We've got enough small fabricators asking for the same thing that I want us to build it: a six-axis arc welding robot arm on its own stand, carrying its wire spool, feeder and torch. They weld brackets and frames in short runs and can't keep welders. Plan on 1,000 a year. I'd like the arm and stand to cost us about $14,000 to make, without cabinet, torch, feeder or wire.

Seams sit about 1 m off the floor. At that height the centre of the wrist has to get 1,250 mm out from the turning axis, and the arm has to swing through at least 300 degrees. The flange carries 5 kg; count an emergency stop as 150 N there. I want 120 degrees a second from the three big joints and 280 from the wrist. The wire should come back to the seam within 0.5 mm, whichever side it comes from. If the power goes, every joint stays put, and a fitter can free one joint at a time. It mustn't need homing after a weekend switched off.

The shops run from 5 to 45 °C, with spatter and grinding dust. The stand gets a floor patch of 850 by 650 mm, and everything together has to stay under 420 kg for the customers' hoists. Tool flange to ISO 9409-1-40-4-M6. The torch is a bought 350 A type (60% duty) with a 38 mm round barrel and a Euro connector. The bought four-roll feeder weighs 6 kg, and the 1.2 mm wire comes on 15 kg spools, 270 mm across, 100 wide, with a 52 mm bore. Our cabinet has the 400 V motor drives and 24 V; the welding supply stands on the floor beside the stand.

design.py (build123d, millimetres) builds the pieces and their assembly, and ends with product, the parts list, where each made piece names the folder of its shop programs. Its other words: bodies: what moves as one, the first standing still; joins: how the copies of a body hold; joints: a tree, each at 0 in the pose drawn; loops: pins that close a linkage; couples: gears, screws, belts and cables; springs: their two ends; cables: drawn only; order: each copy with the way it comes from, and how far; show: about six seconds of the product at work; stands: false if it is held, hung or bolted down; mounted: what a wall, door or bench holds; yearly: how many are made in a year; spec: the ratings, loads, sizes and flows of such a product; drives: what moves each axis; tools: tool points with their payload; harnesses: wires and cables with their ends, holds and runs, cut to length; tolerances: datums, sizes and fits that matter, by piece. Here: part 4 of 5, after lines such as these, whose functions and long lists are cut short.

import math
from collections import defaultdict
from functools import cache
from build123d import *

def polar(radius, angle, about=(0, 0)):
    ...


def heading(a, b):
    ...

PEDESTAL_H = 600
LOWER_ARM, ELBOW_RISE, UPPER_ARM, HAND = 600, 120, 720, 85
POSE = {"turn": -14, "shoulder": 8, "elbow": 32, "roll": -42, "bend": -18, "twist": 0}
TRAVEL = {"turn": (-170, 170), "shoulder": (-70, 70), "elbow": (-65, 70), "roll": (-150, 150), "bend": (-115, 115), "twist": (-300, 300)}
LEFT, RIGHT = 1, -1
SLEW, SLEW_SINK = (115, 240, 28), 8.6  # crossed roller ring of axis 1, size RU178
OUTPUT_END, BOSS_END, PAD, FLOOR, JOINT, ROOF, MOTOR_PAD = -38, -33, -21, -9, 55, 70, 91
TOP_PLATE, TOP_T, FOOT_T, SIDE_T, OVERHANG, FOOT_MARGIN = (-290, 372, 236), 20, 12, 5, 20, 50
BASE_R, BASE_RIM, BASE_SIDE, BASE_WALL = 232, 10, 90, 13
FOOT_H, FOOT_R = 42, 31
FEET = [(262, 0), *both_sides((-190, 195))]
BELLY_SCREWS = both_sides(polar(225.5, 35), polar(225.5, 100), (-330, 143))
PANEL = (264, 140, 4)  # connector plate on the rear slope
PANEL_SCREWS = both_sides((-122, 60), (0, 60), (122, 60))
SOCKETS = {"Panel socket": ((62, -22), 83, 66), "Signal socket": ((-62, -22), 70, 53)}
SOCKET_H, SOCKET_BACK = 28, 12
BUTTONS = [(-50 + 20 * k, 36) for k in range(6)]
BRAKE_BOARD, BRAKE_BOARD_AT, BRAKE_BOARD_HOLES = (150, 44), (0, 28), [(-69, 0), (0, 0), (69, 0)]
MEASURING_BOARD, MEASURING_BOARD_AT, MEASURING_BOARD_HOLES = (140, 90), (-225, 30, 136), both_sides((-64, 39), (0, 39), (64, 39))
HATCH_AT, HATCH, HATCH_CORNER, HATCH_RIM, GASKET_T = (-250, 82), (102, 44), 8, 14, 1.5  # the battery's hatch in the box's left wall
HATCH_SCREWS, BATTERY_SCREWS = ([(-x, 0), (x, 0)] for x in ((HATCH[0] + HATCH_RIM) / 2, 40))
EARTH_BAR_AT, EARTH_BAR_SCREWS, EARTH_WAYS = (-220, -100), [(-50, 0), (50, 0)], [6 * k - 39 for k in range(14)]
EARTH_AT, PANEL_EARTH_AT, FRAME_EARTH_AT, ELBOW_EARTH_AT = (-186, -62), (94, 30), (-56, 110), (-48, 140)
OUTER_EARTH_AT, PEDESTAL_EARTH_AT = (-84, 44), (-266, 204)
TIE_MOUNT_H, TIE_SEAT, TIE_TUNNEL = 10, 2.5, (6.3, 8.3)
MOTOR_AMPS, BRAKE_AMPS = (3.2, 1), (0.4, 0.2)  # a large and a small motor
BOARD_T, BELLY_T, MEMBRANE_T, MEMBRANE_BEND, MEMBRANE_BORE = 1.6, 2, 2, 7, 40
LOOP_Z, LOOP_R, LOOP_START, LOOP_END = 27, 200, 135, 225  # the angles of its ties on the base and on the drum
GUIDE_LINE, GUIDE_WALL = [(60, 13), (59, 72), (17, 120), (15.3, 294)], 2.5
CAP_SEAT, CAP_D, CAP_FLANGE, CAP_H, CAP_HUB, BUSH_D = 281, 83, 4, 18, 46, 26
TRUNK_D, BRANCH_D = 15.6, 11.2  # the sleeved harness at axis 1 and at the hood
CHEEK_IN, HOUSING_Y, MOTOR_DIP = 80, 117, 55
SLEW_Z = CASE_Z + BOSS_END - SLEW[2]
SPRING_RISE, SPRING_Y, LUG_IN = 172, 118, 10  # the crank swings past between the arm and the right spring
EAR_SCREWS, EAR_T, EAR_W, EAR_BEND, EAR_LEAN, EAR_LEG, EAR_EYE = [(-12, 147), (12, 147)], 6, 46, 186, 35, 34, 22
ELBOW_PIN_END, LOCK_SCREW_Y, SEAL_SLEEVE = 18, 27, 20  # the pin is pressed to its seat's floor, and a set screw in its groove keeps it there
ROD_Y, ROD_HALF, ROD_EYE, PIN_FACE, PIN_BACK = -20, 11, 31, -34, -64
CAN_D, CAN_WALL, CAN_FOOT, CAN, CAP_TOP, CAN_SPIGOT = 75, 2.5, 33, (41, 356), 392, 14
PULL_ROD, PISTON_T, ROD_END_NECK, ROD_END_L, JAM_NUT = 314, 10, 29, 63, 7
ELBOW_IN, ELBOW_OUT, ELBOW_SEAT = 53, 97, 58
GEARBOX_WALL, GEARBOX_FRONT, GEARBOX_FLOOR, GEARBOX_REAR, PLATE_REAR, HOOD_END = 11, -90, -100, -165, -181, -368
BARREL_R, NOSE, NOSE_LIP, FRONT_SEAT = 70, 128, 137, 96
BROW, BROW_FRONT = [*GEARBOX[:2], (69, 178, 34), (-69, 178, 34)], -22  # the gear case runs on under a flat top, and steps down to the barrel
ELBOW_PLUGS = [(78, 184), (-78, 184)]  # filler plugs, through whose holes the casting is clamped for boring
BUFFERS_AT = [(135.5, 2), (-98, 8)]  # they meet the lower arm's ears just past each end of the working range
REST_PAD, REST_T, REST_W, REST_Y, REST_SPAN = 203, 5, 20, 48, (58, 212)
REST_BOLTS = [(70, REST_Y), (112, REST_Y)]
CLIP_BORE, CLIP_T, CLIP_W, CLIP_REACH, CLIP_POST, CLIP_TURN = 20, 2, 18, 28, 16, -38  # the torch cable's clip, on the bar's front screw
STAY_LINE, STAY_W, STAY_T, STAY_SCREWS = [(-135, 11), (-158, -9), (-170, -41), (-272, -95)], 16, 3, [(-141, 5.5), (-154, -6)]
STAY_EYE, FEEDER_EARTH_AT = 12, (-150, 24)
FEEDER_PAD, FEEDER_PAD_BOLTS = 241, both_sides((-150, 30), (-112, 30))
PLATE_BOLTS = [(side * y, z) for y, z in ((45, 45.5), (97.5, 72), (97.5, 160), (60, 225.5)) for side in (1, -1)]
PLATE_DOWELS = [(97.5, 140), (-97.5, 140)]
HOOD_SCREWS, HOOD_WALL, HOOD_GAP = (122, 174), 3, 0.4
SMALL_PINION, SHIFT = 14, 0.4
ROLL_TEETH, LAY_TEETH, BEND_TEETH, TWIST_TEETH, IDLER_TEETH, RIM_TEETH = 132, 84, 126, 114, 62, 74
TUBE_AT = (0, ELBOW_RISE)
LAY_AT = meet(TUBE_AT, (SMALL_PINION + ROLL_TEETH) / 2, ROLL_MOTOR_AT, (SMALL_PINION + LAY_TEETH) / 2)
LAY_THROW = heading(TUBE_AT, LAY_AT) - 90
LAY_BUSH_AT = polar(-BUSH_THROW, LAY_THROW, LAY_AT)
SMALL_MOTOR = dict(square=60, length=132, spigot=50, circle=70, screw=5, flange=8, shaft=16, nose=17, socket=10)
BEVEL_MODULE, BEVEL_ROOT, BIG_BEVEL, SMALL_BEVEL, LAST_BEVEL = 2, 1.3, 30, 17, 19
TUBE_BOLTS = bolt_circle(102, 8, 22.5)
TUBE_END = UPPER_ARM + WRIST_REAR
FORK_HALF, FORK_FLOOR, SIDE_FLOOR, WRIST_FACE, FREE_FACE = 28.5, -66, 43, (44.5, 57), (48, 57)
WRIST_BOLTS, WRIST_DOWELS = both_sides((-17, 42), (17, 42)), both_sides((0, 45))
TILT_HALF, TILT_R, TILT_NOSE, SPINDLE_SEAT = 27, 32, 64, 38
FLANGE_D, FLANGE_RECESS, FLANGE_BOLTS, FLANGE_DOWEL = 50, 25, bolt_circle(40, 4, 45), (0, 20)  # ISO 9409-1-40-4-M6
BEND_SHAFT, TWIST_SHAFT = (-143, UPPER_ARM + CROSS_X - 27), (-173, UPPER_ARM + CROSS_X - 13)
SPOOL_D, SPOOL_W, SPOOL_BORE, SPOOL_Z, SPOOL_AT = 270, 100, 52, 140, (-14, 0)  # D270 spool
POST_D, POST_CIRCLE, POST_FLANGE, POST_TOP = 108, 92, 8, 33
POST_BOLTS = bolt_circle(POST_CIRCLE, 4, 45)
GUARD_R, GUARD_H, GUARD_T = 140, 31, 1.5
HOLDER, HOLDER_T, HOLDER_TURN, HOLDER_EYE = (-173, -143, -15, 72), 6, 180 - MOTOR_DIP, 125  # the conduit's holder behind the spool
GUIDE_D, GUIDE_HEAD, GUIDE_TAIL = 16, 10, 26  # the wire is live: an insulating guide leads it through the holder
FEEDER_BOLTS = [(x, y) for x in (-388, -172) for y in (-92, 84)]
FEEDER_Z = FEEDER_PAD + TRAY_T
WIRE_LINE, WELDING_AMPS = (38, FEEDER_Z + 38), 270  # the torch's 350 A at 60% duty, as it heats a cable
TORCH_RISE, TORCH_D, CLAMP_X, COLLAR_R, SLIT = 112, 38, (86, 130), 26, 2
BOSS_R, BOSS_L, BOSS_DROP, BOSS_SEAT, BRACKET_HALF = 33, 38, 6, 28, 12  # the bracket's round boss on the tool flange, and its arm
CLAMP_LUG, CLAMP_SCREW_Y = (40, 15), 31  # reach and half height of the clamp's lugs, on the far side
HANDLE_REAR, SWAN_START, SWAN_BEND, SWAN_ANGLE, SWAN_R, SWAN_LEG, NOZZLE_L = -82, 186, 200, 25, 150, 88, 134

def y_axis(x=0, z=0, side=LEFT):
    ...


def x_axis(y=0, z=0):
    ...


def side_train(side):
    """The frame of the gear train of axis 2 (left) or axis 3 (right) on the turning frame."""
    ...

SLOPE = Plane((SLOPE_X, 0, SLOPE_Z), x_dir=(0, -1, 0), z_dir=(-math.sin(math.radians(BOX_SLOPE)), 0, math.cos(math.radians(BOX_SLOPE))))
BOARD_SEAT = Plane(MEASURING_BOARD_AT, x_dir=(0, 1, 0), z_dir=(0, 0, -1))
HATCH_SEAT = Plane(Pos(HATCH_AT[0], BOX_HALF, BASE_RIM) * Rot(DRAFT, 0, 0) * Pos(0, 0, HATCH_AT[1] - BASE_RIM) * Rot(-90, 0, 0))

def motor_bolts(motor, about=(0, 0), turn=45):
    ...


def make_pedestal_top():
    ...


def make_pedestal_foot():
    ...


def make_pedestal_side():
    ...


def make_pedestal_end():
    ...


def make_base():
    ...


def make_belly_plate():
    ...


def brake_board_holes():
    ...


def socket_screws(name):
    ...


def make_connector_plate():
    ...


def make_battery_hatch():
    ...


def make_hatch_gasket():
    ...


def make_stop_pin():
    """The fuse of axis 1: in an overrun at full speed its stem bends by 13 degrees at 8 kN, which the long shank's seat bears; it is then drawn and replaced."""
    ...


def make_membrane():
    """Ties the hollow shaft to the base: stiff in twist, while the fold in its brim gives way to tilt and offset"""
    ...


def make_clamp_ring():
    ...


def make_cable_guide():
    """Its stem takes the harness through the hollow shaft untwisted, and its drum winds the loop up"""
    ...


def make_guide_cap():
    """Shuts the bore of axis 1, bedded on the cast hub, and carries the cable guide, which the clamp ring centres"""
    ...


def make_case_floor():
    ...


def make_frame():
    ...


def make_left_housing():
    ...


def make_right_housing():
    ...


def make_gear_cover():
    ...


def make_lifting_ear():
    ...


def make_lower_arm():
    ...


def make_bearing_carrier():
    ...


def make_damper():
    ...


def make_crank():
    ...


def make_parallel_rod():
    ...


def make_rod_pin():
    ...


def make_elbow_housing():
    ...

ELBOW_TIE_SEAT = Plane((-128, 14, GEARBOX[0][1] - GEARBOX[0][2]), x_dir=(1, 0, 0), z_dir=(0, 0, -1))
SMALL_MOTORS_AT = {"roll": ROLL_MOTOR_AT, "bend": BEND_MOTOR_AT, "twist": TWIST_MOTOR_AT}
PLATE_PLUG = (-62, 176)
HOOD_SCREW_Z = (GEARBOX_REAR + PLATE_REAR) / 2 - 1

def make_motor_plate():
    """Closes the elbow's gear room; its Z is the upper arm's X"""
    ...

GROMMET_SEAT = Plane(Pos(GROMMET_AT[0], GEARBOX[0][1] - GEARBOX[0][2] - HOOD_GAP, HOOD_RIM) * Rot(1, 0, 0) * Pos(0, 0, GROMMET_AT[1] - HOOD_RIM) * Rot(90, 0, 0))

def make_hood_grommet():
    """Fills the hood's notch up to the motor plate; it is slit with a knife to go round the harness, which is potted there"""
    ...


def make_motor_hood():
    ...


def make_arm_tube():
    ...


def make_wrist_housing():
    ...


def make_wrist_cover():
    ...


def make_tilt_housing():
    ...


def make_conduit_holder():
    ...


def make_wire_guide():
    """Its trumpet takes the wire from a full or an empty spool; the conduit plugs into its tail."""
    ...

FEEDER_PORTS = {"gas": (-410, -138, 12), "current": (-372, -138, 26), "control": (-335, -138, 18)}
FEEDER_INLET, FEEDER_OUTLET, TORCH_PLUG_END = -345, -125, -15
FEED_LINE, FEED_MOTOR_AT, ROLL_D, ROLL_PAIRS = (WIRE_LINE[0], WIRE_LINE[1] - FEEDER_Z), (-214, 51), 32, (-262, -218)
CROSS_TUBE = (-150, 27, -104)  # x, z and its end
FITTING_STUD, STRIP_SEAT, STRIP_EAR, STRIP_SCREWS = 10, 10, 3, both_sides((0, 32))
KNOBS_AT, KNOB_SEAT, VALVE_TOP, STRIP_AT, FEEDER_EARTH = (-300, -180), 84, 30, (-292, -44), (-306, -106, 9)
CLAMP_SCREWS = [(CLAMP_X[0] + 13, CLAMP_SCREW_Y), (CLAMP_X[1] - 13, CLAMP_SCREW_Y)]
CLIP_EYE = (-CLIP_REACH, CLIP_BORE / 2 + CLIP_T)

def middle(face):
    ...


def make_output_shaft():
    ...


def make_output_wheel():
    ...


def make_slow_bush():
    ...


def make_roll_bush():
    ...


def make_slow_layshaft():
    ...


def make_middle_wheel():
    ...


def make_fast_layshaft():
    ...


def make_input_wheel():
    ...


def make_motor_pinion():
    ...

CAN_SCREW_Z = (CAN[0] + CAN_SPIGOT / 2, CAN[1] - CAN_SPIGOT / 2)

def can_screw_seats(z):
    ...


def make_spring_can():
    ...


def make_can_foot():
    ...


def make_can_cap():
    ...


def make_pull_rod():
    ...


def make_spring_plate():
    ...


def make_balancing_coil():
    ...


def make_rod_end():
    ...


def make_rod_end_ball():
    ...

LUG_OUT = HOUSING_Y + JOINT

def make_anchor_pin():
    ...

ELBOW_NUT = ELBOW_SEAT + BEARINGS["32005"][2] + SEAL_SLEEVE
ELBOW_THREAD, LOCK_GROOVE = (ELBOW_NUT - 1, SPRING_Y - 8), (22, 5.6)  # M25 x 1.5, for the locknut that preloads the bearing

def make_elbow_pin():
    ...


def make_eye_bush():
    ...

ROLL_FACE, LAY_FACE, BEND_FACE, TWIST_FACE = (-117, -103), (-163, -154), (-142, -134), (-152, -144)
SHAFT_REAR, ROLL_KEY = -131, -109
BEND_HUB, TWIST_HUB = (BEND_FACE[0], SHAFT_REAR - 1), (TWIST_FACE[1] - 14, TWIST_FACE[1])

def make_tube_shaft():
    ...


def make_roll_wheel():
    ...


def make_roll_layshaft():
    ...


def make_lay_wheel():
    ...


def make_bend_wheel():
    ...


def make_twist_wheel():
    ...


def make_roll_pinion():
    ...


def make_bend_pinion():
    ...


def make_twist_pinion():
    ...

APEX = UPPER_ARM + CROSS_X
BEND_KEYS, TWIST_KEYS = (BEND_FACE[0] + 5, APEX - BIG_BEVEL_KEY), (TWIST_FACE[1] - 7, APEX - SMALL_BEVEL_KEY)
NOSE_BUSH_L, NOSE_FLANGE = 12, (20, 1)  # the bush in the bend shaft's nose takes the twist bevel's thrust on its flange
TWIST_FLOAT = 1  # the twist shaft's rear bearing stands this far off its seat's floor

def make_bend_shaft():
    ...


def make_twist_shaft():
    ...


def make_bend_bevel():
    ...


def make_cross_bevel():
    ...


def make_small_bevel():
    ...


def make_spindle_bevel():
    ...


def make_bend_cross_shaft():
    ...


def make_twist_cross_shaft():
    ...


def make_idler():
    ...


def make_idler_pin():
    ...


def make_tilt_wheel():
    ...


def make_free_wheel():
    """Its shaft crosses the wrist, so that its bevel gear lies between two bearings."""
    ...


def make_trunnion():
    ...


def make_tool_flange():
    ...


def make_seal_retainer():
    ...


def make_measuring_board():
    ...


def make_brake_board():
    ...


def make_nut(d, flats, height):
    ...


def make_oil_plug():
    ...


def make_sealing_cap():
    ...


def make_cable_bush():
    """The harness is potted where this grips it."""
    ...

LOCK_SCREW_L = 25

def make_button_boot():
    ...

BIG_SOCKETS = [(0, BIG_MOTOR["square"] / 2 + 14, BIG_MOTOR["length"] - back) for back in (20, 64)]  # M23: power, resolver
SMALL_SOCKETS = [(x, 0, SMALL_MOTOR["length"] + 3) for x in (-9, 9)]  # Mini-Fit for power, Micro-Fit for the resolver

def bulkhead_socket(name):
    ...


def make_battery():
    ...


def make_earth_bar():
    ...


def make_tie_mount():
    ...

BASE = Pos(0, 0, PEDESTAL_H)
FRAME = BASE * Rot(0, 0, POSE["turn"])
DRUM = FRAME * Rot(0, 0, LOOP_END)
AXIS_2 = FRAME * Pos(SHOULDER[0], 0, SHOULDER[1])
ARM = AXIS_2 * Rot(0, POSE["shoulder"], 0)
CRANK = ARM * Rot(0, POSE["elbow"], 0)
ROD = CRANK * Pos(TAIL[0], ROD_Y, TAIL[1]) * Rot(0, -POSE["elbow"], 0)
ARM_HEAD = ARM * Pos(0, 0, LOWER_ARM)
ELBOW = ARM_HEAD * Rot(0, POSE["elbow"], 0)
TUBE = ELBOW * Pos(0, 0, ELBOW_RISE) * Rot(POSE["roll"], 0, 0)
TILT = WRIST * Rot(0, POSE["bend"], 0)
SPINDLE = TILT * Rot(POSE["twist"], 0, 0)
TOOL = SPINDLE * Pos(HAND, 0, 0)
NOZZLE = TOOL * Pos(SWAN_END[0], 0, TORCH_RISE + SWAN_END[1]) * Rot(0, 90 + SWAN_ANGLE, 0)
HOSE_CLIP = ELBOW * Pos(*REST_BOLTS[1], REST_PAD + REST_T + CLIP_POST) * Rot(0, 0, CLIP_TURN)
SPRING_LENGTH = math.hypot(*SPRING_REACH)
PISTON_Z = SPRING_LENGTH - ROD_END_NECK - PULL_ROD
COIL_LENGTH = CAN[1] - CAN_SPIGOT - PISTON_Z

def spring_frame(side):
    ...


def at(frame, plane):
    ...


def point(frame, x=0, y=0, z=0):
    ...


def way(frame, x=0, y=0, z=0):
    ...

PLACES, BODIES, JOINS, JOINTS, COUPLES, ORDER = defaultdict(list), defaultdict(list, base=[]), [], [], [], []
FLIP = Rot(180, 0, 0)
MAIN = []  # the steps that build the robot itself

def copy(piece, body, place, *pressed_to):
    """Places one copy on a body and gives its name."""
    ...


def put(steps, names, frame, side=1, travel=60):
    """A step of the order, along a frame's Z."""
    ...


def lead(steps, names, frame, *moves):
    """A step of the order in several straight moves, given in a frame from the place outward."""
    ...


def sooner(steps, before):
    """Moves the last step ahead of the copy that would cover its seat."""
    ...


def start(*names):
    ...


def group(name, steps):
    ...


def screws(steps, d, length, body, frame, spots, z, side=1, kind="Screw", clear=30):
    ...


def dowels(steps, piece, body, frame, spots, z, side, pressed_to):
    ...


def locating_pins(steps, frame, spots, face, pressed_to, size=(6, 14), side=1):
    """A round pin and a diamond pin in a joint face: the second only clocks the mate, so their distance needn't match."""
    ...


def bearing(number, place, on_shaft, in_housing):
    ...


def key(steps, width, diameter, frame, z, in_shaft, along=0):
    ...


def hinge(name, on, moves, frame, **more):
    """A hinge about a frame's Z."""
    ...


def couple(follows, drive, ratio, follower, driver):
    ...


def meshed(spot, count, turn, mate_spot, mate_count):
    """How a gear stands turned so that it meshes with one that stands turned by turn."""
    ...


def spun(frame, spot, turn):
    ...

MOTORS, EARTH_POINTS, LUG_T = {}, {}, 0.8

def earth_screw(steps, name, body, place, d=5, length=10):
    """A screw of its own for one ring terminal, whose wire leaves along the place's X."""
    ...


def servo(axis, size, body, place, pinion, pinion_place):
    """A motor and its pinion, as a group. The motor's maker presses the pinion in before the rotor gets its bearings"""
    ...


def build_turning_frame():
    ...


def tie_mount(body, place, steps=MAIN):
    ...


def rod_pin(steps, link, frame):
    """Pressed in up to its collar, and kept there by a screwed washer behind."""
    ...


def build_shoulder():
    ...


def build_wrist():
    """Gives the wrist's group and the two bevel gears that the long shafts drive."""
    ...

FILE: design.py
def build_upper_arm():
    wrist, cross_bevels = build_wrist()
    box, line = at(ELBOW, x_axis()), at(TUBE, x_axis())
    housing, plate = copy("Elbow housing", "elbow", ELBOW), copy("Motor plate", "elbow", box)
    tube, tube_shaft = copy("Arm tube", "tube", line), copy("Tube shaft", "tube", line)
    aside = start(tube)
    put(aside, tube_shaft, line, -1)
    screws(aside, 8, 20, "tube", line, TUBE_BOLTS, NOSE_LIP + 1, -1)
    steps = start(housing)
    rod_pin(steps, housing, ELBOW)
    put(steps, bearing("32914", line * Pos(0, 0, FRONT_SEAT), tube_shaft, housing), line)
    put(steps, copy("Seal 80x100", "elbow", line * Pos(0, 0, NOSE - 1) * FLIP, housing), line)
    put(steps, group("tube", aside), line, 1, 300)
    put(steps, bearing("32912", line * Pos(0, 0, GEARBOX_FLOOR), tube_shaft, housing), line, -1, 100)
    key(steps, 6, 56, line, ROLL_KEY, tube_shaft, -90)
    roll_wheel = put(steps, copy("Roll wheel", "tube", line, tube_shaft), line, -1, 80)
    put(steps, copy("Locknut KM11", "tube", line * Pos(0, 0, ROLL_FACE[0] - 11)), line, -1)

    lay_turn = meshed(TUBE_AT, ROLL_TEETH, POSE["roll"], LAY_AT, SMALL_PINION)
    lay_place = spun(box, LAY_AT, lay_turn)
    layshaft = copy("Roll layshaft", "roll layshaft", lay_place)
    throw = spun(box, LAY_BUSH_AT, LAY_THROW)
    bushes = copy("Roll bush", "elbow", throw * Pos(0, 0, GEARBOX_FLOOR) * FLIP, housing), copy("Roll bush", "elbow", throw * Pos(0, 0, GEARBOX_REAR), plate)
    for names in (bushes[0], bearing("6000", lay_place * Pos(0, 0, GEARBOX_FLOOR), layshaft, bushes[0])):
        put(steps, names, line, -1, 90)
        sooner(steps, roll_wheel)
    hinge("roll layshaft", "elbow", "roll layshaft", lay_place * Pos(0, 0, GEARBOX_FLOOR))
    couple("roll layshaft", "roll", -ROLL_TEETH / SMALL_PINION, layshaft, roll_wheel)

    wheels = {}
    for axis, bevel_piece, diameter, keys, count, contact, wheel_teeth in (("bend", "Bend bevel", 20, BEND_KEYS, BIG_BEVEL, 0, BEND_TEETH), ("twist", "Small bevel", 12, TWIST_KEYS, SMALL_BEVEL, 180, TWIST_TEETH)):
        mate, cross_turn = cross_bevels[axis]
        turn, body = (contact + 180 / count + cross_turn - 180) % (360 / count), f"{axis} shaft"
        place = line * Rot(0, 0, turn)
        long_shaft = copy(body.capitalize(), body, place)
        aside = start(long_shaft)
        if axis == "bend":
            put(steps, bearing("6004", line * Pos(0, 0, TUBE_END - 12), long_shaft, tube), line)
            put(steps, bearing("6804", line * Pos(0, 0, SHAFT_REAR), long_shaft, tube_shaft), line, -1)
            put(aside, copy("Shim 20x26x0.5", body, place * Pos(0, 0, TUBE_END)), line)
        else:
            put(aside, copy("Shim 12x20x3", body, place * Pos(0, 0, BEND_SHAFT[1] + NOSE_FLANGE[1])), line)  # hardened, and picked to set the mesh; it runs on the bush's flange
        key(aside, 4, diameter, place, keys[1], long_shaft)
        bevel = put(aside, copy(bevel_piece, body, place * Pos(0, 0, APEX) * FLIP, long_shaft), line)
        if axis == "bend":
            put(aside, copy("Bush 12x14", body, place * Pos(0, 0, BEND_SHAFT[1]), long_shaft), line)
        put(steps, group(body, aside), line, 1, 800)
        shim, z = ("Shim 20x24x0.8", BEND_HUB[1]) if axis == "bend" else ("Shim 12x18x0.8", TWIST_HUB[1])  # each wheel is pressed on until 0.2 of end play is left
        put(steps, copy(shim, body, place * Pos(0, 0, z)), line, -1)
        key(steps, 4, diameter, place, keys[0], long_shaft, -70)
        wheel = put(steps, copy(f"{axis.capitalize()} wheel", body, place, long_shaft), line, -1)
        wheels[axis] = wheel, body, TUBE_AT, wheel_teeth, turn + POSE["roll"]
        hinge(body, "tube", body, place * Pos(0, 0, TUBE_END))
        couple(body, f"{axis} cross shaft", 1, bevel, mate)
    put(steps, copy("Sleeve 12x16x6", "twist shaft", line * Pos(0, 0, GEARBOX_REAR + TWIST_FLOAT)), line, -1)  # the rear bearing lies against it, and its outer ring slides in the plate
    aside = start(layshaft)
    key(aside, 4, 12, lay_place, middle(LAY_FACE), layshaft)
    wheels["roll"] = put(aside, copy("Lay wheel", "roll layshaft", lay_place, layshaft), line, -1), "roll layshaft", LAY_AT, LAY_TEETH, lay_turn
    put(steps, group("roll layshaft", aside), line, -1, 90)  # its wheel is pressed on beforehand, so that no bearing takes that force
    put(steps, bearing("6000", lay_place * Pos(0, 0, GEARBOX_REAR - 8), layshaft, bushes[1]) + bearing("6001", line * Pos(0, 0, GEARBOX_REAR - 8 + TWIST_FLOAT), long_shaft, plate), line, -1)
    locating_pins(steps, box, PLATE_DOWELS, GEARBOX_REAR, housing, (5, 10), -1)
    aside = start(plate)
    put(aside, bushes[1], line)
    put(steps, group("motor plate", aside), line, -1)
    earth_screw(steps, "elbow", "elbow", box * Pos(*ELBOW_EARTH_AT, PLATE_REAR) * FLIP * Rot(0, 0, 20))
    screws(steps, 5, 20, "elbow", box, PLATE_BOLTS, PLATE_REAR + 6, -1)
    put(steps, copy("Oil plug", "elbow", box * Pos(*PLATE_PLUG, PLATE_REAR) * FLIP), box, -1, 20)
    put(steps, [copy("Oil plug", "elbow", box * Pos(*spot, BROW_FRONT)) for spot in ELBOW_PLUGS], box, 1, 20)
    for axis, spot in SMALL_MOTORS_AT.items():
        wheel, joint, wheel_spot, count, turn = wheels[axis]
        motor, pinion = servo(axis, "Small", "elbow", box * Pos(*spot, PLATE_REAR) * FLIP, f"{axis.capitalize()} pinion", spun(box, spot, meshed(wheel_spot, count, turn, spot, SMALL_PINION)))
        couple(f"{axis} motor", joint, -count / SMALL_PINION, pinion, wheel)  # the motors of bend and twist turn with the roll as well
        put(steps, copy("O-ring 45x2.5", "elbow", box * Pos(*spot, PLATE_REAR + 4)), box, -1, 20)
        put(steps, motor, box, -1, 70)
        screws(steps, 5, 16, "elbow", box, motor_bolts(SMALL_MOTOR, spot), PLATE_REAR - SMALL_MOTOR["flange"], -1)
    locating_pins(steps, line, WRIST_DOWELS, TUBE_END, tube, (5, 10))
    put(steps, wrist, line)
    for x, y in WRIST_BOLTS:
        lead(steps, copy("Screw M6x80", "tube", line * Pos(x, y, UPPER_ARM + FORK_FLOOR - 7)), line, (0, 0, 88), (0, y, 0))
    for side in (LEFT, RIGHT):
        places = [at(ELBOW, y_axis(*spot, side)) * Pos(0, 0, ELBOW_IN) * FLIP for spot in BUFFERS_AT]
        put(steps, [copy("Elbow buffer", "elbow", place) for place in places], places[0], 1, 28)
    tie_mount("elbow", at(ELBOW, ELBOW_TIE_SEAT), steps)
    put(MAIN, group("upper arm", steps), ARM, 1, 200)


SPRINGS, LOOPS = [], []


def build_spring(side, name):
    """One balancing spring: the rod pulls a plate against a coil that is shut in the can."""
    on, can_body, rod_body = spring_frame(side), f"{name} can", f"{name} rod"
    cap = copy("Can cap", can_body, on)
    steps = start(cap)
    put(steps, copy("Bush 20x23", can_body, on * Pos(0, 0, CAP_TOP - 42), cap), on, -1)
    put(steps, copy("Pull rod", rod_body, on * Pos(0, 0, PISTON_Z)), on, -1, 80)
    coil = put(steps, copy("Balancing coil", can_body, on * Pos(0, 0, PISTON_Z)), on, -1, 300)
    put(steps, copy("Spring plate", rod_body, on * Pos(0, 0, PISTON_Z)), on, -1)
    screws(steps, 10, 25, rod_body, on, [(0, 0)], PISTON_Z - PISTON_T, -1)
    put(steps, copy("Spring can", can_body, on), on, -1, 340)
    put(steps, copy("Can foot", can_body, on), on, -1)
    for lower, upper in zip(*map(can_screw_seats, CAN_SCREW_Z)):
        put(steps, [copy("Button screw M5x12", can_body, at(on, plane)) for plane in (lower, upper)], at(on, lower), 1, 25)
    for body, place, ball_body, neck in ((can_body, on, "frame", CAN_FOOT), (rod_body, on * Pos(0, 0, SPRING_LENGTH) * FLIP, "lower arm", ROD_END_NECK)):
        aside = start(copy("Rod end", body, place), copy("Rod end ball", ball_body, at(place, y_axis())))
        put(aside, copy("Thin nut M14", body, place * Pos(0, 0, neck - JAM_NUT)), place)
        put(steps, group(f"{body}'s eye", aside), place, -1)
    lead(MAIN, group(name, steps), on, (-75, 0, 0), (0, 200 * side, 0))
    anchor, pivot = at(AXIS_2, y_axis(0, SPRING_RISE, side)), at(ARM_HEAD, y_axis(side=side))
    put(MAIN, copy("Anchor pin", "frame", anchor, "Left housing-1" if side == LEFT else "Right housing-1"), anchor, 1, 100)
    put(MAIN, copy("Nut M12", "frame", anchor * Pos(0, 0, SPRING_Y - 6) * FLIP), anchor, -1, 16)
    put(MAIN, copy("Eye bush", "lower arm", pivot), pivot)
    screws(MAIN, 8, 40, "lower arm", pivot, [(0, 0)], SPRING_Y + 9)
    ear = AXIS_2 * Rot(0, 0, 90 - 90 * side) * Pos(0, LUG_OUT, 0)
    put(MAIN, copy("Lifting ear", "frame", ear), anchor)
    screws(MAIN, 8, 20, "frame", at(ear, Plane.XZ), EAR_SCREWS, -EAR_T, -1)
    hinge(can_body, "frame", can_body, at(on, y_axis()))
    JOINTS.append({"name": rod_body, "type": "slide", "on": can_body, "moves": rod_body, "at": point(on, z=CAP_TOP - 27), "axis": way(on, z=1)})
    LOOPS.append({"between": [rod_body, "lower arm"], "at": point(on, z=SPRING_LENGTH), "axis": way(on, y=1)})
    SPRINGS.append({"copy": coil, "from": [rod_body, point(on, z=PISTON_Z)], "to": [can_body, point(on, z=PISTON_Z + COIL_LENGTH)]})


def build_linkage():
    for side in (LEFT, RIGHT):
        pivot = at(ARM_HEAD, y_axis(side=side))
        pin = put(MAIN, copy("Elbow pin", "lower arm", pivot, "Lower arm-1"), pivot, 1, 90)  # a block between the ears backs them
        lock = ARM_HEAD * Pos(-LOCK_GROOVE[0] / 2 - LOCK_SCREW_L, side * LOCK_SCREW_Y) * Rot(0, -90, 0)
        put(MAIN, copy("Lock screw", "lower arm", lock), lock, 1, 35)
        put(MAIN, copy("Seal 25x40", "elbow", pivot * Pos(0, 0, ELBOW_IN - 0.5), "Elbow housing-1"), pivot)
        put(MAIN, bearing("32005", pivot * Pos(0, 0, ELBOW_SEAT), pin, "Elbow housing-1"), pivot)
        put(MAIN, copy("Seal sleeve", "lower arm", pivot * Pos(0, 0, ELBOW_NUT - SEAL_SLEEVE)), pivot)
        put(MAIN, copy("Seal 30x47", "elbow", pivot * Pos(0, 0, ELBOW_NUT - 4) * FLIP, "Elbow housing-1"), pivot)
        put(MAIN, copy("Locknut KM5", "lower arm", pivot * Pos(0, 0, ELBOW_NUT)), pivot)  # the two nuts centre the elbow and preload its bearings
    rod = copy("Parallel rod", "rod", ROD)
    steps, eyes = start(rod), [at(ROD, y_axis(0, z)) for z in (0, LOWER_ARM)]
    for eye, pin in zip(eyes, ("Rod pin-1", "Rod pin-2")):
        put(steps, bearing("22204", eye * Pos(0, 0, -9), pin, rod), eye)
    lead(MAIN, group("rod", steps), ROD, (0, 30, 0), (-28, 0, -28), (0, 300, 0))
    for eye, body in zip(eyes, ("crank", "elbow")):
        put(MAIN, copy("Locknut KM4", body, eye * Pos(0, 0, 9)), eye, 1, 15)
    hinge("crank", "frame", "crank", at(CRANK, y_axis()) * Pos(0, 0, -HOUSING_Y))
    hinge("rod", "crank", "rod", eyes[0])
    LOOPS.append({"between": ["rod", "elbow"], "at": point(eyes[1]), "axis": way(ROD, y=1)})
    build_spring(LEFT, "left spring")
    build_spring(RIGHT, "right spring")


PANEL_SEAT, BOARD_PLACE = at(BASE, SLOPE), at(BASE, BOARD_SEAT)
HATCH_PLACE, GROMMET_PLACE = at(BASE, HATCH_SEAT), at(at(ELBOW, x_axis()), GROMMET_SEAT)
BATTERY_PLACE = HATCH_PLACE * Pos(0, 0, GASKET_T) * FLIP
EARTH_BAR = BASE * Pos(*EARTH_BAR_AT, MEASURING_BOARD_AT[2]) * FLIP
SPACER = 8


def build_electrics():
    """The connector plate's wires let it be laid aside, to reach the boards; the battery comes out on its own hatch, and is unplugged outside."""
    lead(MAIN, copy("Measuring board", "base", BOARD_PLACE), BASE, (0, 0, -40), (-220, 0, 0))
    screws(MAIN, 3, 8, "base", BOARD_PLACE, MEASURING_BOARD_HOLES, BOARD_T)
    put(MAIN, copy("Earth bar", "base", EARTH_BAR), EARTH_BAR, 1, 140)
    screws(MAIN, 4, 10, "base", EARTH_BAR, EARTH_BAR_SCREWS, 2)
    earth_screw(MAIN, "base", "base", BASE * Pos(*EARTH_AT, MEASURING_BOARD_AT[2]) * FLIP * Rot(0, 0, 180))
    put(MAIN, copy("Cable bush", "frame", FRAME * Pos(0, 0, CAP_SEAT + CAP_H), "Guide cap-1"), FRAME, 1, 15)
    steps = start(copy("Connector plate", "base", PANEL_SEAT))
    for name, (spot, _, _) in SOCKETS.items():
        put(steps, copy(name, "base", PANEL_SEAT * Pos(*spot, PANEL[2])), PANEL_SEAT)
        screws(steps, 4, 8, "base", PANEL_SEAT * Pos(*spot), socket_screws(name), PANEL[2] + 4)
    put(steps, [copy("Spacer", "base", PANEL_SEAT * Pos(*spot, -SPACER)) for spot in brake_board_holes()], PANEL_SEAT, -1, 20)
    screws(steps, 3, 8, "base", PANEL_SEAT, brake_board_holes(), PANEL[2])
    put(steps, [copy("Button boot", "base", PANEL_SEAT * Pos(*spot), "Connector plate-1") for spot in BUTTONS], PANEL_SEAT, 1, 10)
    put(steps, copy("Brake board", "base", PANEL_SEAT * Pos(*BRAKE_BOARD_AT, -SPACER - BOARD_T)), PANEL_SEAT, -1)
    screws(steps, 3, 5, "base", PANEL_SEAT, brake_board_holes(), -SPACER - BOARD_T, -1)
    earth_screw(steps, "plate", "base", PANEL_SEAT * Pos(*PANEL_EARTH_AT) * FLIP * Rot(0, 0, 90), length=6)
    put(MAIN, group("connector plate", steps), PANEL_SEAT)
    screws(MAIN, 5, 12, "base", PANEL_SEAT, PANEL_SCREWS, PANEL[2], kind="Button screw")
    steps = start(copy("Battery hatch", "base", HATCH_PLACE * Pos(0, 0, GASKET_T)))
    put(steps, copy("Battery", "base", BATTERY_PLACE), BATTERY_PLACE)
    screws(steps, 4, 6, "base", BATTERY_PLACE, BATTERY_SCREWS, 2)
    put(MAIN, copy("Hatch gasket", "base", HATCH_PLACE), HATCH_PLACE, 1, 20)
    put(MAIN, group("battery hatch", steps), HATCH_PLACE)
    screws(MAIN, 5, 12, "base", HATCH_PLACE, HATCH_SCREWS, GASKET_T + PANEL[2], kind="Button screw")
    box = at(ELBOW, x_axis())
    put(MAIN, copy("Hood grommet", "elbow", GROMMET_PLACE), box, -1, 20)
    put(MAIN, copy("Motor hood", "elbow", box), box, -1, 220)
    for side in (LEFT, RIGHT):
        screws(MAIN, 4, 10, "elbow", at(box, Plane.YZ), [(y, HOOD_SCREW_Z) for y in HOOD_SCREWS], side * 106.4, side, "Button screw")
    put(MAIN, copy("Belly plate", "base", BASE * Pos(0, 0, BASE_RIM - BELLY_T)), BASE, -1)
    screws(MAIN, 5, 12, "base", BASE, BELLY_SCREWS, BASE_RIM - BELLY_T, -1, "Button screw")


SPOOL = at(FRAME, side_train(RIGHT)) * Pos(*SPOOL_AT)
HOLDER_PLACE = SPOOL * Pos(0, 0, MOTOR_PAD) * Rot(0, 0, HOLDER_TURN)
GUIDE = at(HOLDER_PLACE, y_axis(middle(HOLDER), HOLDER_EYE)) * Pos(0, 0, HOLDER[3] - HOLDER_T / 2)
FEEDER = ELBOW * Pos(0, 0, FEEDER_Z)


def build_cell():
    """Pedestal, robot and welding equipment."""
    x0, x1, half = TOP_PLATE
    foot, top = copy("Pedestal foot", "base", BASE * Pos(0, 0, -PEDESTAL_H)), copy("Pedestal top", "base", BASE)
    centre = BASE * Pos((x0 + x1) / 2, 0)
    sides = [copy("Pedestal side", "base", centre * Rot(0, 0, turn) * Pos(0, half - OVERHANG) * Rot(90, 0, 0)) for turn in (0, 180)]
    ends = [copy("Pedestal end", "base", centre * Rot(0, 0, turn) * Pos(0, (x1 - x0) / 2 - OVERHANG) * Rot(90, 0, 0)) for turn in (90, 270)]
    JOINS.extend([wall, plate, "weld"] for wall in sides + ends for plate in (foot, top))  # MIG fillets
    JOINS.extend([end, side, "weld"] for end in ends for side in sides)
    steps = start(foot)
    for names in (sides, ends, top, group("robot", MAIN)):
        put(steps, names, BASE, 1, 600)
    for x, y in FEET:
        for piece, z in (("Washer M16", FOOT_H - 2), ("Screw M16x60", FOOT_H + 1)):
            lead(steps, copy(piece, "base", BASE * Pos(x, y, z)), BASE, (0, 0, 64), (max(x, 0), 1.5 * y, 0))
    earth_screw(steps, "outer", "base", HATCH_PLACE * Pos(*OUTER_EARTH_AT), 6)  # the cell's bonding wire takes a second ring terminal here
    earth_screw(steps, "pedestal", "base", BASE * Pos(*PEDESTAL_EARTH_AT) * Rot(0, 0, -90), 6)

    aside = start(copy("Conduit holder", "frame", HOLDER_PLACE))
    put(aside, copy("Wire guide", "frame", GUIDE), GUIDE, -1, 40)
    put(aside, copy("Guide nut", "frame", GUIDE * Pos(0, 0, HOLDER_T)), GUIDE, 1, 40)
    put(steps, group("conduit holder", aside), SPOOL)
    post = SPOOL * Pos(0, 0, MOTOR_PAD + HOLDER_T)
    put(steps, copy("Spool post", "frame", post), SPOOL)
    put(steps, copy("Spool guard", "frame", post * Pos(0, 0, POST_FLANGE)), SPOOL, 1, 150)
    screws(steps, 6, 25, "frame", post, POST_BOLTS, POST_FLANGE + GUARD_T)
    reel = SPOOL * Pos(0, 0, SPOOL_Z)
    hub = put(steps, [copy("Hub axle", "frame", reel), copy("Hub drum", "spool", reel)], SPOOL)
    put(steps, [copy("Spool", "spool", reel), copy("Wire coil", "spool", reel)], SPOOL, 1, 130)
    put(steps, copy("Hub nut", "spool", reel), SPOOL)
    hinge("spool", "frame", "spool", reel * Pos(0, 0, SPOOL_W / 2), holds_by=hub)

    put(steps, copy("Feeder tray", "elbow", ELBOW * Pos(0, 0, FEEDER_PAD)), ELBOW)
    put(steps, [copy("Washer M8", "elbow", FEEDER * Pos(*spot)) for spot in FEEDER_PAD_BOLTS], FEEDER)
    screws(steps, 8, 25, "elbow", FEEDER, FEEDER_PAD_BOLTS, 1.6)
    valve, (line_y, line_z) = FEEDER * Pos(*FEEDER_PORTS["gas"][:2]), FEED_LINE
    rolls = [at(FEEDER, y_axis(x, line_z + side * ROLL_D / 2)) * Pos(0, 0, line_y) for x in ROLL_PAIRS for side in (1, -1)]
    put(steps, [copy("Wire feeder", "elbow", FEEDER), *[copy("Feed roll", "elbow", place) for place in rolls]], ELBOW)
    screws(steps, 6, 10, "elbow", FEEDER, FEEDER_BOLTS, 4)
    strip, union = FEEDER * Pos(*STRIP_AT, STRIP_SEAT), at(FEEDER, y_axis(*CROSS_TUBE[:2], RIGHT)) * Pos(0, 0, -CROSS_TUBE[2])
    for piece, place in [("Gas valve", valve), ("Valve coil", valve * Pos(0, 0, VALVE_TOP)), ("Gas union", union), ("Terminal strip", strip),
                         *[("Pressure knob", FEEDER * Pos(x, line_y, KNOB_SEAT)) for x in KNOBS_AT]]:
        put(steps, copy(piece, "elbow", place), place, 1, 30)
    screws(steps, 4, 10, "elbow", strip, STRIP_SCREWS, STRIP_EAR, kind="Button screw")
    put(steps, copy("Cable rest", "elbow", ELBOW * Pos(0, 0, REST_PAD)), ELBOW)
    put(steps, copy("Rest cap", "elbow", ELBOW * Pos(REST_SPAN[1], REST_Y, REST_PAD), "Cable rest-1"), at(ELBOW, x_axis()), 1, 25)
    screws(steps, 8, 20, "elbow", ELBOW, REST_BOLTS[:1], REST_PAD + REST_T)
    put(steps, copy(f"Sleeve 8x16x{CLIP_POST}", "elbow", HOSE_CLIP * Pos(0, 0, -CLIP_POST)), ELBOW)
    put(steps, copy("Hose clip", "elbow", HOSE_CLIP), ELBOW)
    screws(steps, 8, 35, "elbow", HOSE_CLIP, [(0, 0)], CLIP_T)
    stay = at(ELBOW, Plane.XZ) * Pos(0, 0, -PIN_BACK)
    put(steps, copy("Lead stay", "elbow", stay), stay, 1, 50)
    screws(steps, 5, 12, "elbow", stay, STAY_SCREWS, STAY_T, kind="Button screw")
    earth_screw(steps, "feeder", "elbow", stay * Pos(*FEEDER_EARTH_AT) * Rot(0, 0, 215))
    outlet = at(ELBOW, x_axis(*WIRE_LINE))
    put(steps, copy("Torch plug", "elbow", outlet), outlet)

    face = at(TOOL, x_axis())
    put(steps, copy("Centring ring", "flange", face), face)
    dowels(steps, "Dowel 6x14", "flange", face, [FLANGE_DOWEL], -8, 1, "Tool flange-1")
    bracket = put(steps, copy("Torch bracket", "flange", TOOL), face)
    screws(steps, 6, 35, "flange", face, FLANGE_BOLTS, BOSS_SEAT)
    handle = copy("Torch handle", "flange", at(TOOL, x_axis(0, TORCH_RISE)))
    put(steps, handle, face, -1, 105)
    JOINS.append([handle, bracket, "clamp"])
    screws(steps, 6, 20, "flange", TOOL, CLAMP_SCREWS, TORCH_RISE + CLAMP_LUG[1] - 6)
    put(steps, copy("Torch neck", "flange", TOOL * Pos(0, 0, TORCH_RISE)), face)
    put(steps, copy("Gas nozzle", "flange", NOZZLE), NOZZLE)
    ORDER.extend(steps)


hinge("turn", "base", "frame", FRAME * Pos(0, 0, SLEW_Z + SLEW[2] / 2))
hinge("shoulder", "frame", "lower arm", at(ARM, y_axis()))
hinge("elbow", "lower arm", "elbow", at(ELBOW, y_axis()))  # the controller holds shoulder plus elbow within this range too
hinge("roll", "elbow", "tube", at(TUBE, x_axis()))
hinge("bend", "tube", "tilt", at(TILT, y_axis()))  # the bare wrist's range; toward the torch's side its handle and hose allow less
hinge("twist", "tilt", "flange", at(SPINDLE, x_axis()) * Pos(0, 0, SPINDLE_SEAT + 12))
build_turning_frame()
build_shoulder()
build_upper_arm()
build_linkage()
build_electrics()
build_cell()


# ---------------------------------------------------------------- wiring
# The controller stands in a cabinet of its own: it holds the six drives, the fuses, the brake relay, and the stop circuit,
# which cuts the drives when the cell's fence is opened; the arm itself has no guards.
# Power socket: three phases for each motor, 400 V from its drive, 3.2 A on axes 1 to 3 and 1 A on axes 4 to 6, twice that at peak.
# Earth comes in on each socket's leading contact, which is bonded to its housing, and goes to the earth bar. From there the base, the connector plate,
# the frame, the lower arm, the elbow and each motor have a wire of their own; a strap bonds the base to the pedestal.
# Signal socket: 24 V, 2 A and the brake relay's line to the brake board, which feeds each brake (0.4 or 0.2 A);
# 24 V, 0.3 A and the RS-485 pair to the measuring board, which feeds each resolver; the 3.6 V battery keeps its turn counters.
# Each motor has one plug for phases, earth and brake (U 1, V 2, earth on the leading third place, brake 4 and 5, W 6), and one for its resolver.
# The resolvers' screens end on the measuring board's earth rim, which is screwed to the casting and wired to the bar; it is kept apart from the board's 0 V.
# The welding supply feeds the wire feeder through the hanging lines: 42 V, 2.5 A, gas, and 350 A of welding current at 60% duty.

def end(on, by, frame, spot, out, **more):
    return {"on": on, "by": by, "at": point(frame, *spot), "out": way(frame, *out), **more}


def tie(mount, lift, along=1, aside=0):
    piece, k = mount.split("-")
    place = PLACES[piece][int(k) - 1]
    return {"tie": mount, "at": point(place, 0, aside, TIE_MOUNT_H + lift), "along": way(place, along)}


def via(frame, *spots):
    return [point(frame, *spot) for spot in spots]


def sleeved(*stops):
    """A run in a closed, spatter-proof sleeve, in which the wires lie loose."""
    return {"via": list(stops), "cover": "sleeve"}


def socket_back(socket):
    return PANEL_SEAT * Pos(*SOCKETS[socket][0], PANEL[2] - SOCKET_BACK)


def panel_end(socket, rows, **more):
    back = socket_back(socket)
    pins = {str(6 * row + column + 1): (8 * column - 20, 7 * row - 3.5 * (rows - 1)) for row in range(rows) for column in range(6)}
    return end(f"{socket}-1", "ferrule", back, (0, 0, 0), (0, 0, -1), pins={pin: point(back, *spot) for pin, spot in {**pins, **more}.items()}, keyed="housings of two sizes")


def earth_end(name):
    screw, d, place = EARTH_POINTS[name]
    return end(screw, f"ring M{d}", place, (0, 0, 0), (1, 0, 0), row=way(place, z=1))


def rolling_loop():
    """Clockwise along the base's wall, round in a U, and back along the drum to its tie."""
    bight, inner = 78, GUIDE_LINE[0][0] + TRUNK_D / 2 + 0.5
    outer = BASE_R - BASE_WALL - TRUNK_D / 2 - 3
    spots = [polar(outer, angle) for angle in (110, 94)]
    spots += [polar((outer - inner) / 2, bight - angle, polar((outer + inner) / 2, bight)) for angle in (0, 45, 90, 135)]
    spots += [polar(inner, bight + angle) for angle in (0, 35, 70, 105)]
    return via(BASE, *[(*spot, LOOP_Z) for spot in spots])


WIRED_AFTER = EARTH_POINTS["base"][0]

def robot_harness():
    bonds = {"base": 2.5, "plate": 2.5, "frame": 2.5, "arm": 1.5, "elbow": 1.5}
    ends = {"power": panel_end("Panel socket", 3, PE=(27, 0)), "signal earth": end("Signal socket-1", "ferrule", socket_back("Signal socket"), (20, -12, 0), (0, 0, -1)),
            "bar": end("Earth bar-1", "ferrule", EARTH_BAR, (0, -5, 6), (0, -1, 0), pins={str(k): point(EARTH_BAR, x, -5, 6) for k, x in enumerate(EARTH_WAYS, 1)}),
            "brakes": {"board": "Brake board-1", "ref": "J2"}, "screens": {"board": "Measuring board-1", "ref": "J10"}, **{f"{name} earth": earth_end(name) for name in bonds}}
    holds = {"base": tie("Tie mount-1", 9), "left": tie("Tie mount-2", 9), "right": tie("Tie mount-3", 4, aside=-8.5),
             "arm": tie("Tie mount-4", 6.5), "elbow": tie("Tie mount-5", 6, -1, 8.5),
             "drum": {"tie": "Cable guide-1", "at": point(DRUM, GUIDE_LINE[0][0] + TRUNK_D / 2 + 0.5, 0, LOOP_Z), "along": way(DRUM, y=1)},
             "bush": {"by": "Cable bush-1", "at": point(FRAME, z=CAP_SEAT + CAP_H - 1), "along": way(FRAME, z=1)},
             "grommet": {"by": "Hood grommet-1", "at": point(GROMMET_PLACE, z=HOOD_WALL / 2), "along": way(GROMMET_PLACE, z=-1)},
             "panel": {"at": point(BASE, -275, -40, 36), "along": way(BASE, 0.5, 1)},
             "box": {"at": point(BASE, -205, 0, 54), "along": way(BASE, 0, 1)}, "hood": {"at": point(ELBOW, -295, 3, 85), "along": way(ELBOW, -1)}}
    runs = [
        ["power", 75, "panel"],
        ["signal earth", 120, "panel"],
        ["plate earth", 115, "panel"],
        ["brakes", 85, "panel"],
        ["panel", 125, "box"],  # loose and slack, so that the connector plate can be lifted off
        ["bar", 130, "box"],
        ["base earth", 120, "box"],
        ["screens", 75, "box"],
        ["frame earth", 70, "left"],
        ["arm earth", 565, *via(ARM, (50, 14, 50), (26, 12, 90), (20, 8, 380), (20, 6, 500), (8, 6, 515)), "arm"],
        ["elbow earth", 150, "hood"],
        {"via": ["box", 167, "base"], "cover": "tape"},
        sleeved("base", 570, *rolling_loop(), "drum"),
        sleeved("drum", 355, *via(DRUM, (52, 34, 30), (20, 42, 40), (-4, 22, 66), (0, 0, 120), (0, 0, 270)), "bush"),
        sleeved("bush", 205, *via(FRAME, (4, 2, 335), (-8, 24, 356), (-22, 48, 325)), "left"),
        sleeved("left", 240, *via(FRAME, (-110, 75, 305), (-100, 125, 345), (-72, 128, 392)), "turn"),
        ["left", 215, *via(FRAME, (-105, 85, 292), (-90, 140, 310), (-66, 132, 350)), "turn resolver"],
        sleeved("left", 350, *via(FRAME, (-115, 90, 297), (-130, 170, 290), (-150, 280, 285)), "shoulder"),
        ["left", 300, *via(FRAME, (-108, 92, 288), (-128, 160, 275), (-145, 240, 280)), "shoulder resolver"],
        sleeved("left", 180, *via(FRAME, (-108, 45, 300), (-92, 8, 298), (-76, -25, 290)), "right"),
        sleeved("right", 340, *via(FRAME, (-80, -100, 288), (-115, -175, 290), (-150, -280, 285)), "elbow motor"),
        ["right", 285, *via(FRAME, (-70, -104, 284), (-110, -165, 275), (-145, -240, 280)), "elbow resolver"],
        sleeved("left", 900, *via(FRAME, (-105, 55, 320), (-75, 35, 385), (20, 24, 440)), *via(ARM, (0, 22, 0), (8, 10, 110), (8, 0, 400)), "arm"),
        sleeved("arm", 280, *via(ARM, (14, 0, 570)), *via(ELBOW, (-15, 0, 14), (-70, 8, 20)), "elbow"),
        sleeved("elbow", 140, *via(ELBOW, (-175, 9, 8), (-212, 11, 2)), "grommet"),
        sleeved("grommet", 95, *via(ELBOW, (-245, 8, 74)), "hood"),
        ["hood", 165, *via(ELBOW, (-352, 2, 125), (-355, 0, 165)), "roll"],
        ["hood", 125, *via(ELBOW, (-340, 8, 85), (-356, 32, 85)), "bend"],
        ["hood", 130, *via(ELBOW, (-340, -2, 86), (-356, -26, 87)), "twist"],
        ["hood", 165, *via(ELBOW, (-346, 12, 120), (-352, 12, 165)), "roll resolver"],
        ["hood", 130, *via(ELBOW, (-335, 12, 76), (-354, 42, 76)), "bend resolver"],
        ["hood", 115, *via(ELBOW, (-335, 0, 76), (-352, -22, 76)), "twist resolver"],
    ]
    earthed = [("power.PE", 2.5), ("signal earth.1", 1.5), ("screens.1", 0.75), *[(f"{name} earth.1", size) for name, size in bonds.items()]]
    wires, cables = [], []
    for k, (axis, place) in enumerate(zip(TRAVEL, PLACES["Large motor"] + PLACES["Small motor"]), 1):
        small, motor, resolver = k > 3, "elbow motor" if axis == "elbow" else axis, f"resolver {k}"
        sensor = f"{axis} resolver"
        if small:
            for name, plug, spot in zip((motor, sensor), ("Mini-Fit 2x3", "Micro-Fit 2x4"), SMALL_SOCKETS):
                ends[name] = end(MOTORS[axis][0], plug, place, spot, (0, 0, 1), row=way(place, y=1), keyed="coded housings")
        else:
            for name, plug, spot in zip((motor, sensor), ("M23 6", "M23 12"), BIG_SOCKETS):
                ends[name] = end(MOTORS[axis][0], plug, place, spot, (0, 1, 0), keyed="630 V power insert with leading earth; signal insert")
        ends[resolver] = {"board": "Measuring board-1", "ref": f"J{k}", "keyed": "numbered sleeves"}
        runs.append([resolver, (80, 80, 80, 90, 105, 125)[k - 1], "box"])
        for net, row, pin, colour in (("U", 0, 1, "black"), ("V", 1, 2, "brown"), ("W", 2, 6, "grey")):
            wires.append([f"{net}{k}", f"power.{6 * row + k}", f"{motor}.{pin}", f"0.5 mm2 {colour} PTFE 600 V", MOTOR_AMPS[small]])
        earthed.append((f"{motor}.3", 0.5))
        wires += [[f"BRAKE{k}", f"brakes.{k}", f"{motor}.4", "0.25 mm2 red PTFE", BRAKE_AMPS[small]], ["GND", f"brakes.{k + 6}", f"{motor}.5", "0.25 mm2 blue PTFE", BRAKE_AMPS[small]]]
        driver = (k + 1) // 2
        cores = [(f"EXC{driver}P", "white", 0.02), (f"EXC{driver}N", "brown", 0.02), (f"SIN{k}", "green", 0.001), ("REF", "yellow", 0.001), (f"COS{k}", "grey", 0.001), ("REF", "pink", 0.001),
                 ("PE", "green-yellow", 0)]  # three twisted pairs, and the screen's drain wire
        cables.append({"kind": "7x0.14 screened robot cable", "d": 4, "from": resolver, "to": sensor, "cores": [[net, str(pin), str(pin), *core] for pin, (net, *core) in enumerate(cores, 1)]})
    wires += [["PE", f"bar.{k}", to, f"{size} mm2 green-yellow PTFE 600 V"] for k, (to, size) in enumerate(earthed, 1)]
    return {"name": "Robot", "after": WIRED_AFTER, "ends": ends, "holds": holds, "runs": runs, "wires": wires, "cables": cables}


def base_harnesses():
    signals = {"name": "Signals", "after": WIRED_AFTER,
               "ends": {"signal": panel_end("Signal socket", 2), "brake supply": {"board": "Brake board-1", "ref": "J1"}, "link": {"board": "Measuring board-1", "ref": "J7"}},
               "runs": [["signal", 80, "brake supply"], {"via": ["signal", 300, "link"], "cover": "twisted"}],
               "wires": [[net, f"signal.{pin}", f"brake supply.{pin}", f"AWG22 {colour}", 1.8] for pin, (net, colour) in enumerate((("+24V", "red"), ("RELEASE", "orange"), ("GND", "blue")), 1)]
               + [[net, f"signal.{pin + 6}", f"link.{pin}", f"AWG24 {colour}", 0.1] for pin, (net, colour) in enumerate((("+24V", "red"), ("GND", "blue"), ("BUS_A", "green"), ("BUS_B", "yellow")), 1)]}
    battery = {"name": "Battery lead", "after": WIRED_AFTER,
               "ends": {"cell": end("Battery-1", "JST XH 2", BATTERY_PLACE, (-33, 0, 28), (-1, 0, 0), row=way(BATTERY_PLACE, y=1)), "plug": {"board": "Measuring board-1", "ref": "J8"}},
               "runs": [["cell", 250, "plug"]], "wires": [["BAT", "cell.1", "plug.1", "AWG24 red", 0.01], ["GND", "cell.2", "plug.2", "AWG24 black", 0.01]]}
    strap = {"name": "Earth strap", "ends": {name: earth_end(name) for name in ("outer", "pedestal")}, "runs": [["outer", 95, "pedestal"]],
             "wires": [["PE", "outer.1", "pedestal.1", "6 mm2 green-yellow flex"]]}
    return [signals, battery, strap]


def line(name, start, length, spots, finish, manner={}, **contents):
    """A cable or hose of the welding equipment."""
    return {"name": name, "ends": {"a": start, "b": finish}, "runs": [{"via": ["a", length, *spots, "b"], **manner}], **contents}


def laid(kind, d, amps=0):
    return {"kind": kind, "d": d, "from": "a", "to": "b", "amps": amps}


def stay_tie(share):
    """A tie round the lead stay and the lead on its upper edge, so far along its last leg."""
    knee, tip = STAY_LINE[-2:]
    x, z = polar(STAY_W / 2 + 2.4, heading(knee, tip) - 90, polar(share * math.dist(knee, tip), heading(knee, tip), knee))
    return {"tie": "Lead stay-1", "at": point(ELBOW, x, PIN_BACK - STAY_T / 2, z), "along": way(ELBOW, knee[0] - tip[0], 0, knee[1] - tip[1])}


SUPPLY_LINE, GAS_LINE, TERMINAL_H, GAS_TAP_H = 2715, 3080, 420, 490


def welding_lines():
    port = lambda name, by: end("Wire feeder-1", by, FEEDER, (*FEEDER_PORTS[name][:2], -14), (0, 0, -1))
    # The lines end at the welding supply's terminals, which stand still; their hanging loops give what axis 1 winds up
    to_source = lambda x, y, out=(0.8, 1, -0.5), height=TERMINAL_H: {"by": "open", "body": "base", "at": point(FRAME, x, y, height - PEDESTAL_H), "out": way(FRAME, *out)}
    return [
        line("Torch cable", end("Torch plug-1", "mould", ELBOW, (TORCH_PLUG_END, *WIRE_LINE), (1, 0, 0)), 130,
             ["clip", 880, *via(ELBOW, (230, -60, 230), (365, -130, 230), (490, -180, 225), (595, -205, 220), (660, -175, 225), (680, -85, 220), (665, 0, 205))],
             end("Torch handle-1", "mould", TOOL, (HANDLE_REAR, 0, TORCH_RISE), (-1, 0, 0)), {"cover": "sleeve"},  # its lines lie loose in the sheath, to bear twisting
             holds={"clip": {"by": "Hose clip-1", "at": point(HOSE_CLIP, 0, *CLIP_EYE), "along": way(HOSE_CLIP, 1)}},
             wires=[["ARC", f"a.{k}", f"b.{k}", "25 mm2 black silicone", WELDING_AMPS / 2] for k in (1, 2)], cables=[laid("black flex gas hose", 7), laid("black flex liner hose", 6)]),
        line("Feeder lead", end("Wire feeder-1", "mould", FEEDER, (-292, -92, 14), (1, 0, 0)), 850,
             via(ELBOW, (-100, -102, 260), (-62, -112, 215), (-58, -114, 125), (0, -114, 85), (72, -110, 108), (105, -95, 180), (20, -62, 232), (-90, -38, 266)),
             end("Wire feeder-1", "mould", FEEDER, (-168, -25, 51), (1, 0, 0)), cables=[laid("black 2x1 cable", 6, 2.5)]),
        line("Feeder earth", end("Wire feeder-1", "lead", FEEDER, FEEDER_EARTH, (0, -1, 0)), 395,
             [*via(ELBOW, (-296, -134, 215), (-262, -118, 110), (-255, -92, 10), (-280, -68, -50)), "tip", 52, "knee", 100], earth_end("feeder"),
             holds={"tip": stay_tie(0.75), "knee": stay_tie(0.3)}, wires=[["PE", "a.1", "b.1", "4 mm2 black flex"]]),
        line("Gas hose", port("gas", "fitting"), GAS_LINE,
             via(FRAME, (-10, -150, 1400), (-100, -185, 920), (-190, -200, 580), (-300, -180, 330), (-440, -150, 50), (-440, -220, -420), (-520, -200, -570), (-580, -130, -400), (-620, -115, -90)),
             to_source(-740, -100, (0, 0, 1), GAS_TAP_H), cables=[laid("red flex gas hose", 10)]),
        line("Current cable", port("current", "mould"), SUPPLY_LINE,
             via(FRAME, (20, -125, 1350), (-70, -121, 830), (-115, -140, 575), (-150, -215, 200), (-110, -320, -20), (-100, -330, -400), (-200, -440, -540)),
             to_source(-360, -600), {"cover": "sleeve"}, wires=[["ARC", f"a.{k}", f"b.{k}", "50 mm2 black flex", WELDING_AMPS / 2] for k in (1, 2)]),
        line("Control cable", port("control", "mould"), SUPPLY_LINE,
             via(FRAME, (60, -128, 1350), (-45, -112, 830), (-140, -120, 570), (-190, -215, 200), (-150, -330, -20), (-140, -335, -400), (-250, -430, -540)),
             to_source(-410, -570), cables=[laid("black 7x1.5 robot cable", 11, 2.5)]),
        line("Wire conduit", end("Wire feeder-1", "fitting", ELBOW, (FEEDER_INLET, *WIRE_LINE), (-1, 0, 0)), 1420,
             via(FRAME, (40, 0, 1570), (-90, -90, 1460), (-140, -190, 1120), (-90, -260, 925), (-20, -315, 735)),
             end("Wire guide-1", "fitting", GUIDE, (0, 0, GUIDE_TAIL), (0, 0, 1)), cables=[laid("black flex liner hose", 8)]),
    ]


HARNESSES = [robot_harness(), *base_harnesses(), *welding_lines()]


def copies(piece, shape):
    return [place * shape for place in PLACES[piece]]


if __name__ == "__main__":
    assembly = Compound(children=[
        *copies("Case floor", make_case_floor()),  # Case floor
        *copies("Frame", make_frame()),  # Frame
        *copies("Output shaft", make_output_shaft()),  # Output shaft
        *copies("Output wheel", make_output_wheel()),  # Output wheel
        *copies("Membrane", make_membrane()),  # Membrane
        *copies("Clamp ring", make_clamp_ring()),  # Clamp ring
        *copies("Slow bush", make_slow_bush()),  # Slow bush
        *copies("Slow layshaft", make_slow_layshaft()),  # Slow layshaft
        *copies("Middle wheel", make_middle_wheel()),  # Middle wheel
        *copies("Fast layshaft", make_fast_layshaft()),  # Fast layshaft
        *copies("Input wheel", make_input_wheel()),  # Input wheel
        *copies("Motor pinion", make_motor_pinion()),  # Motor pinion
        *copies("Guide cap", make_guide_cap()),  # Guide cap
        *copies("Cable guide", make_cable_guide()),  # Cable guide
        *copies("Cable bush", make_cable_bush()),  # Cable bush
        *copies("Oil plug", make_oil_plug()),  # Oil plug
        *copies("Base", make_base()),  # Base
        *copies("Stop pin", make_stop_pin()),  # Stop pin
        *copies("Tie mount", make_tie_mount()),  # Tie mount
        *copies("Lower arm", make_lower_arm()),  # Lower arm
        *copies("Crank", make_crank()),  # Crank
        *copies("Bearing carrier", make_bearing_carrier()),  # Bearing carrier
        *copies("Rod pin", make_rod_pin()),  # Rod pin
        *copies("Damper", make_damper()),  # Damper
        *copies("Left housing", make_left_housing()),  # Left housing
        *copies("Right housing", make_right_housing()),  # Right housing
        *copies("Gear cover", make_gear_cover()),  # Gear cover
        *copies("Wrist housing", make_wrist_housing()),  # Wrist housing
        *copies("Tilt housing", make_tilt_housing()),  # Tilt housing
        *copies("Tilt wheel", make_tilt_wheel()),  # Tilt wheel
        *copies("Trunnion", make_trunnion()),  # Trunnion
        *copies("Free wheel", make_free_wheel()),  # Free wheel
        *copies("Small bevel", make_small_bevel()),  # Small bevel
        *copies("Spindle bevel", make_spindle_bevel()),  # Spindle bevel
        *copies("Tool flange", make_tool_flange()),  # Tool flange
        *copies("Seal retainer", make_seal_retainer()),  # Seal retainer
        *copies("Wrist cover", make_wrist_cover()),  # Wrist cover
        *copies("Bend cross shaft", make_bend_cross_shaft()),  # Bend cross shaft
        *copies("Cross bevel", make_cross_bevel()),  # Cross bevel
        *copies("Idler pin", make_idler_pin()),  # Idler pin
        *copies("Idler", make_idler()),  # Idler
        *copies("Sealing cap", make_sealing_cap()),  # Sealing cap
        *copies("Twist cross shaft", make_twist_cross_shaft()),  # Twist cross shaft
        *copies("Elbow housing", make_elbow_housing()),  # Elbow housing
        *copies("Motor plate", make_motor_plate()),  # Motor plate
        *copies("Arm tube", make_arm_tube()),  # Arm tube
        *copies("Tube shaft", make_tube_shaft()),  # Tube shaft
        *copies("Roll wheel", make_roll_wheel()),  # Roll wheel
        *copies("Roll layshaft", make_roll_layshaft()),  # Roll layshaft
        *copies("Roll bush", make_roll_bush()),  # Roll bush
        *copies("Bend shaft", make_bend_shaft()),  # Bend shaft
        *copies("Bend bevel", make_bend_bevel()),  # Bend bevel
        *copies("Bend wheel", make_bend_wheel()),  # Bend wheel
        *copies("Twist shaft", make_twist_shaft()),  # Twist shaft
        *copies("Twist wheel", make_twist_wheel()),  # Twist wheel
        *copies("Lay wheel", make_lay_wheel()),  # Lay wheel
        *copies("Roll pinion", make_roll_pinion()),  # Roll pinion
        *copies("Bend pinion", make_bend_pinion()),  # Bend pinion
        *copies("Twist pinion", make_twist_pinion()),  # Twist pinion
        *copies("Elbow pin", make_elbow_pin()),  # Elbow pin
        *copies("Parallel rod", make_parallel_rod()),  # Parallel rod
        *copies("Can cap", make_can_cap()),  # Can cap
        *copies("Pull rod", make_pull_rod()),  # Pull rod
        *copies("Balancing coil", make_balancing_coil()),  # Balancing coil
        *copies("Spring plate", make_spring_plate()),  # Spring plate
        *copies("Spring can", make_spring_can()),  # Spring can
        *copies("Can foot", make_can_foot()),  # Can foot
        *copies("Rod end", make_rod_end()),  # Rod end
        *copies("Rod end ball", make_rod_end_ball()),  # Rod end ball
        *copies("Anchor pin", make_anchor_pin()),  # Anchor pin
        *copies("Eye bush", make_eye_bush()),  # Eye bush
        *copies("Lifting ear", make_lifting_ear()),  # Lifting ear
        *copies("Measuring board", make_measuring_board()),  # Measuring board
        *copies("Battery", make_battery()),  # Battery
        *copies("Battery hatch", make_battery_hatch()),  # Battery hatch
        *copies("Hatch gasket", make_hatch_gasket()),  # Hatch gasket
        *copies("Earth bar", make_earth_bar()),  # Earth bar
        *copies("Connector plate", make_connector_plate()),  # Connector plate
        *copies("Panel socket", bulkhead_socket("Panel socket")),  # Panel socket
        *copies("Signal socket", bulkhead_socket("Signal socket")),  # Signal socket
        *copies("Button boot", make_button_boot()),  # Button boot
        *copies("Brake board", make_brake_board()),  # Brake board
        *copies("Motor hood", make_motor_hood()),  # Motor hood
        *copies("Hood grommet", make_hood_grommet()),  # Hood grommet
        *copies("Belly plate", make_belly_plate()),  # Belly plate
        *copies("Pedestal foot", make_pedestal_foot()),  # Pedestal foot
        *copies("Pedestal top", make_pedestal_top()),  # Pedestal top
        *copies("Pedestal side", make_pedestal_side()),  # Pedestal side
        *copies("Pedestal end", make_pedestal_end()),  # Pedestal end
        *copies("Conduit holder", make_conduit_holder()),  # Conduit holder
        *copies("Wire guide", make_wire_guide()),  # Wire guide
        *copies("Guide nut", make_nut(GUIDE_D, 22, 5)),  # Guide nut
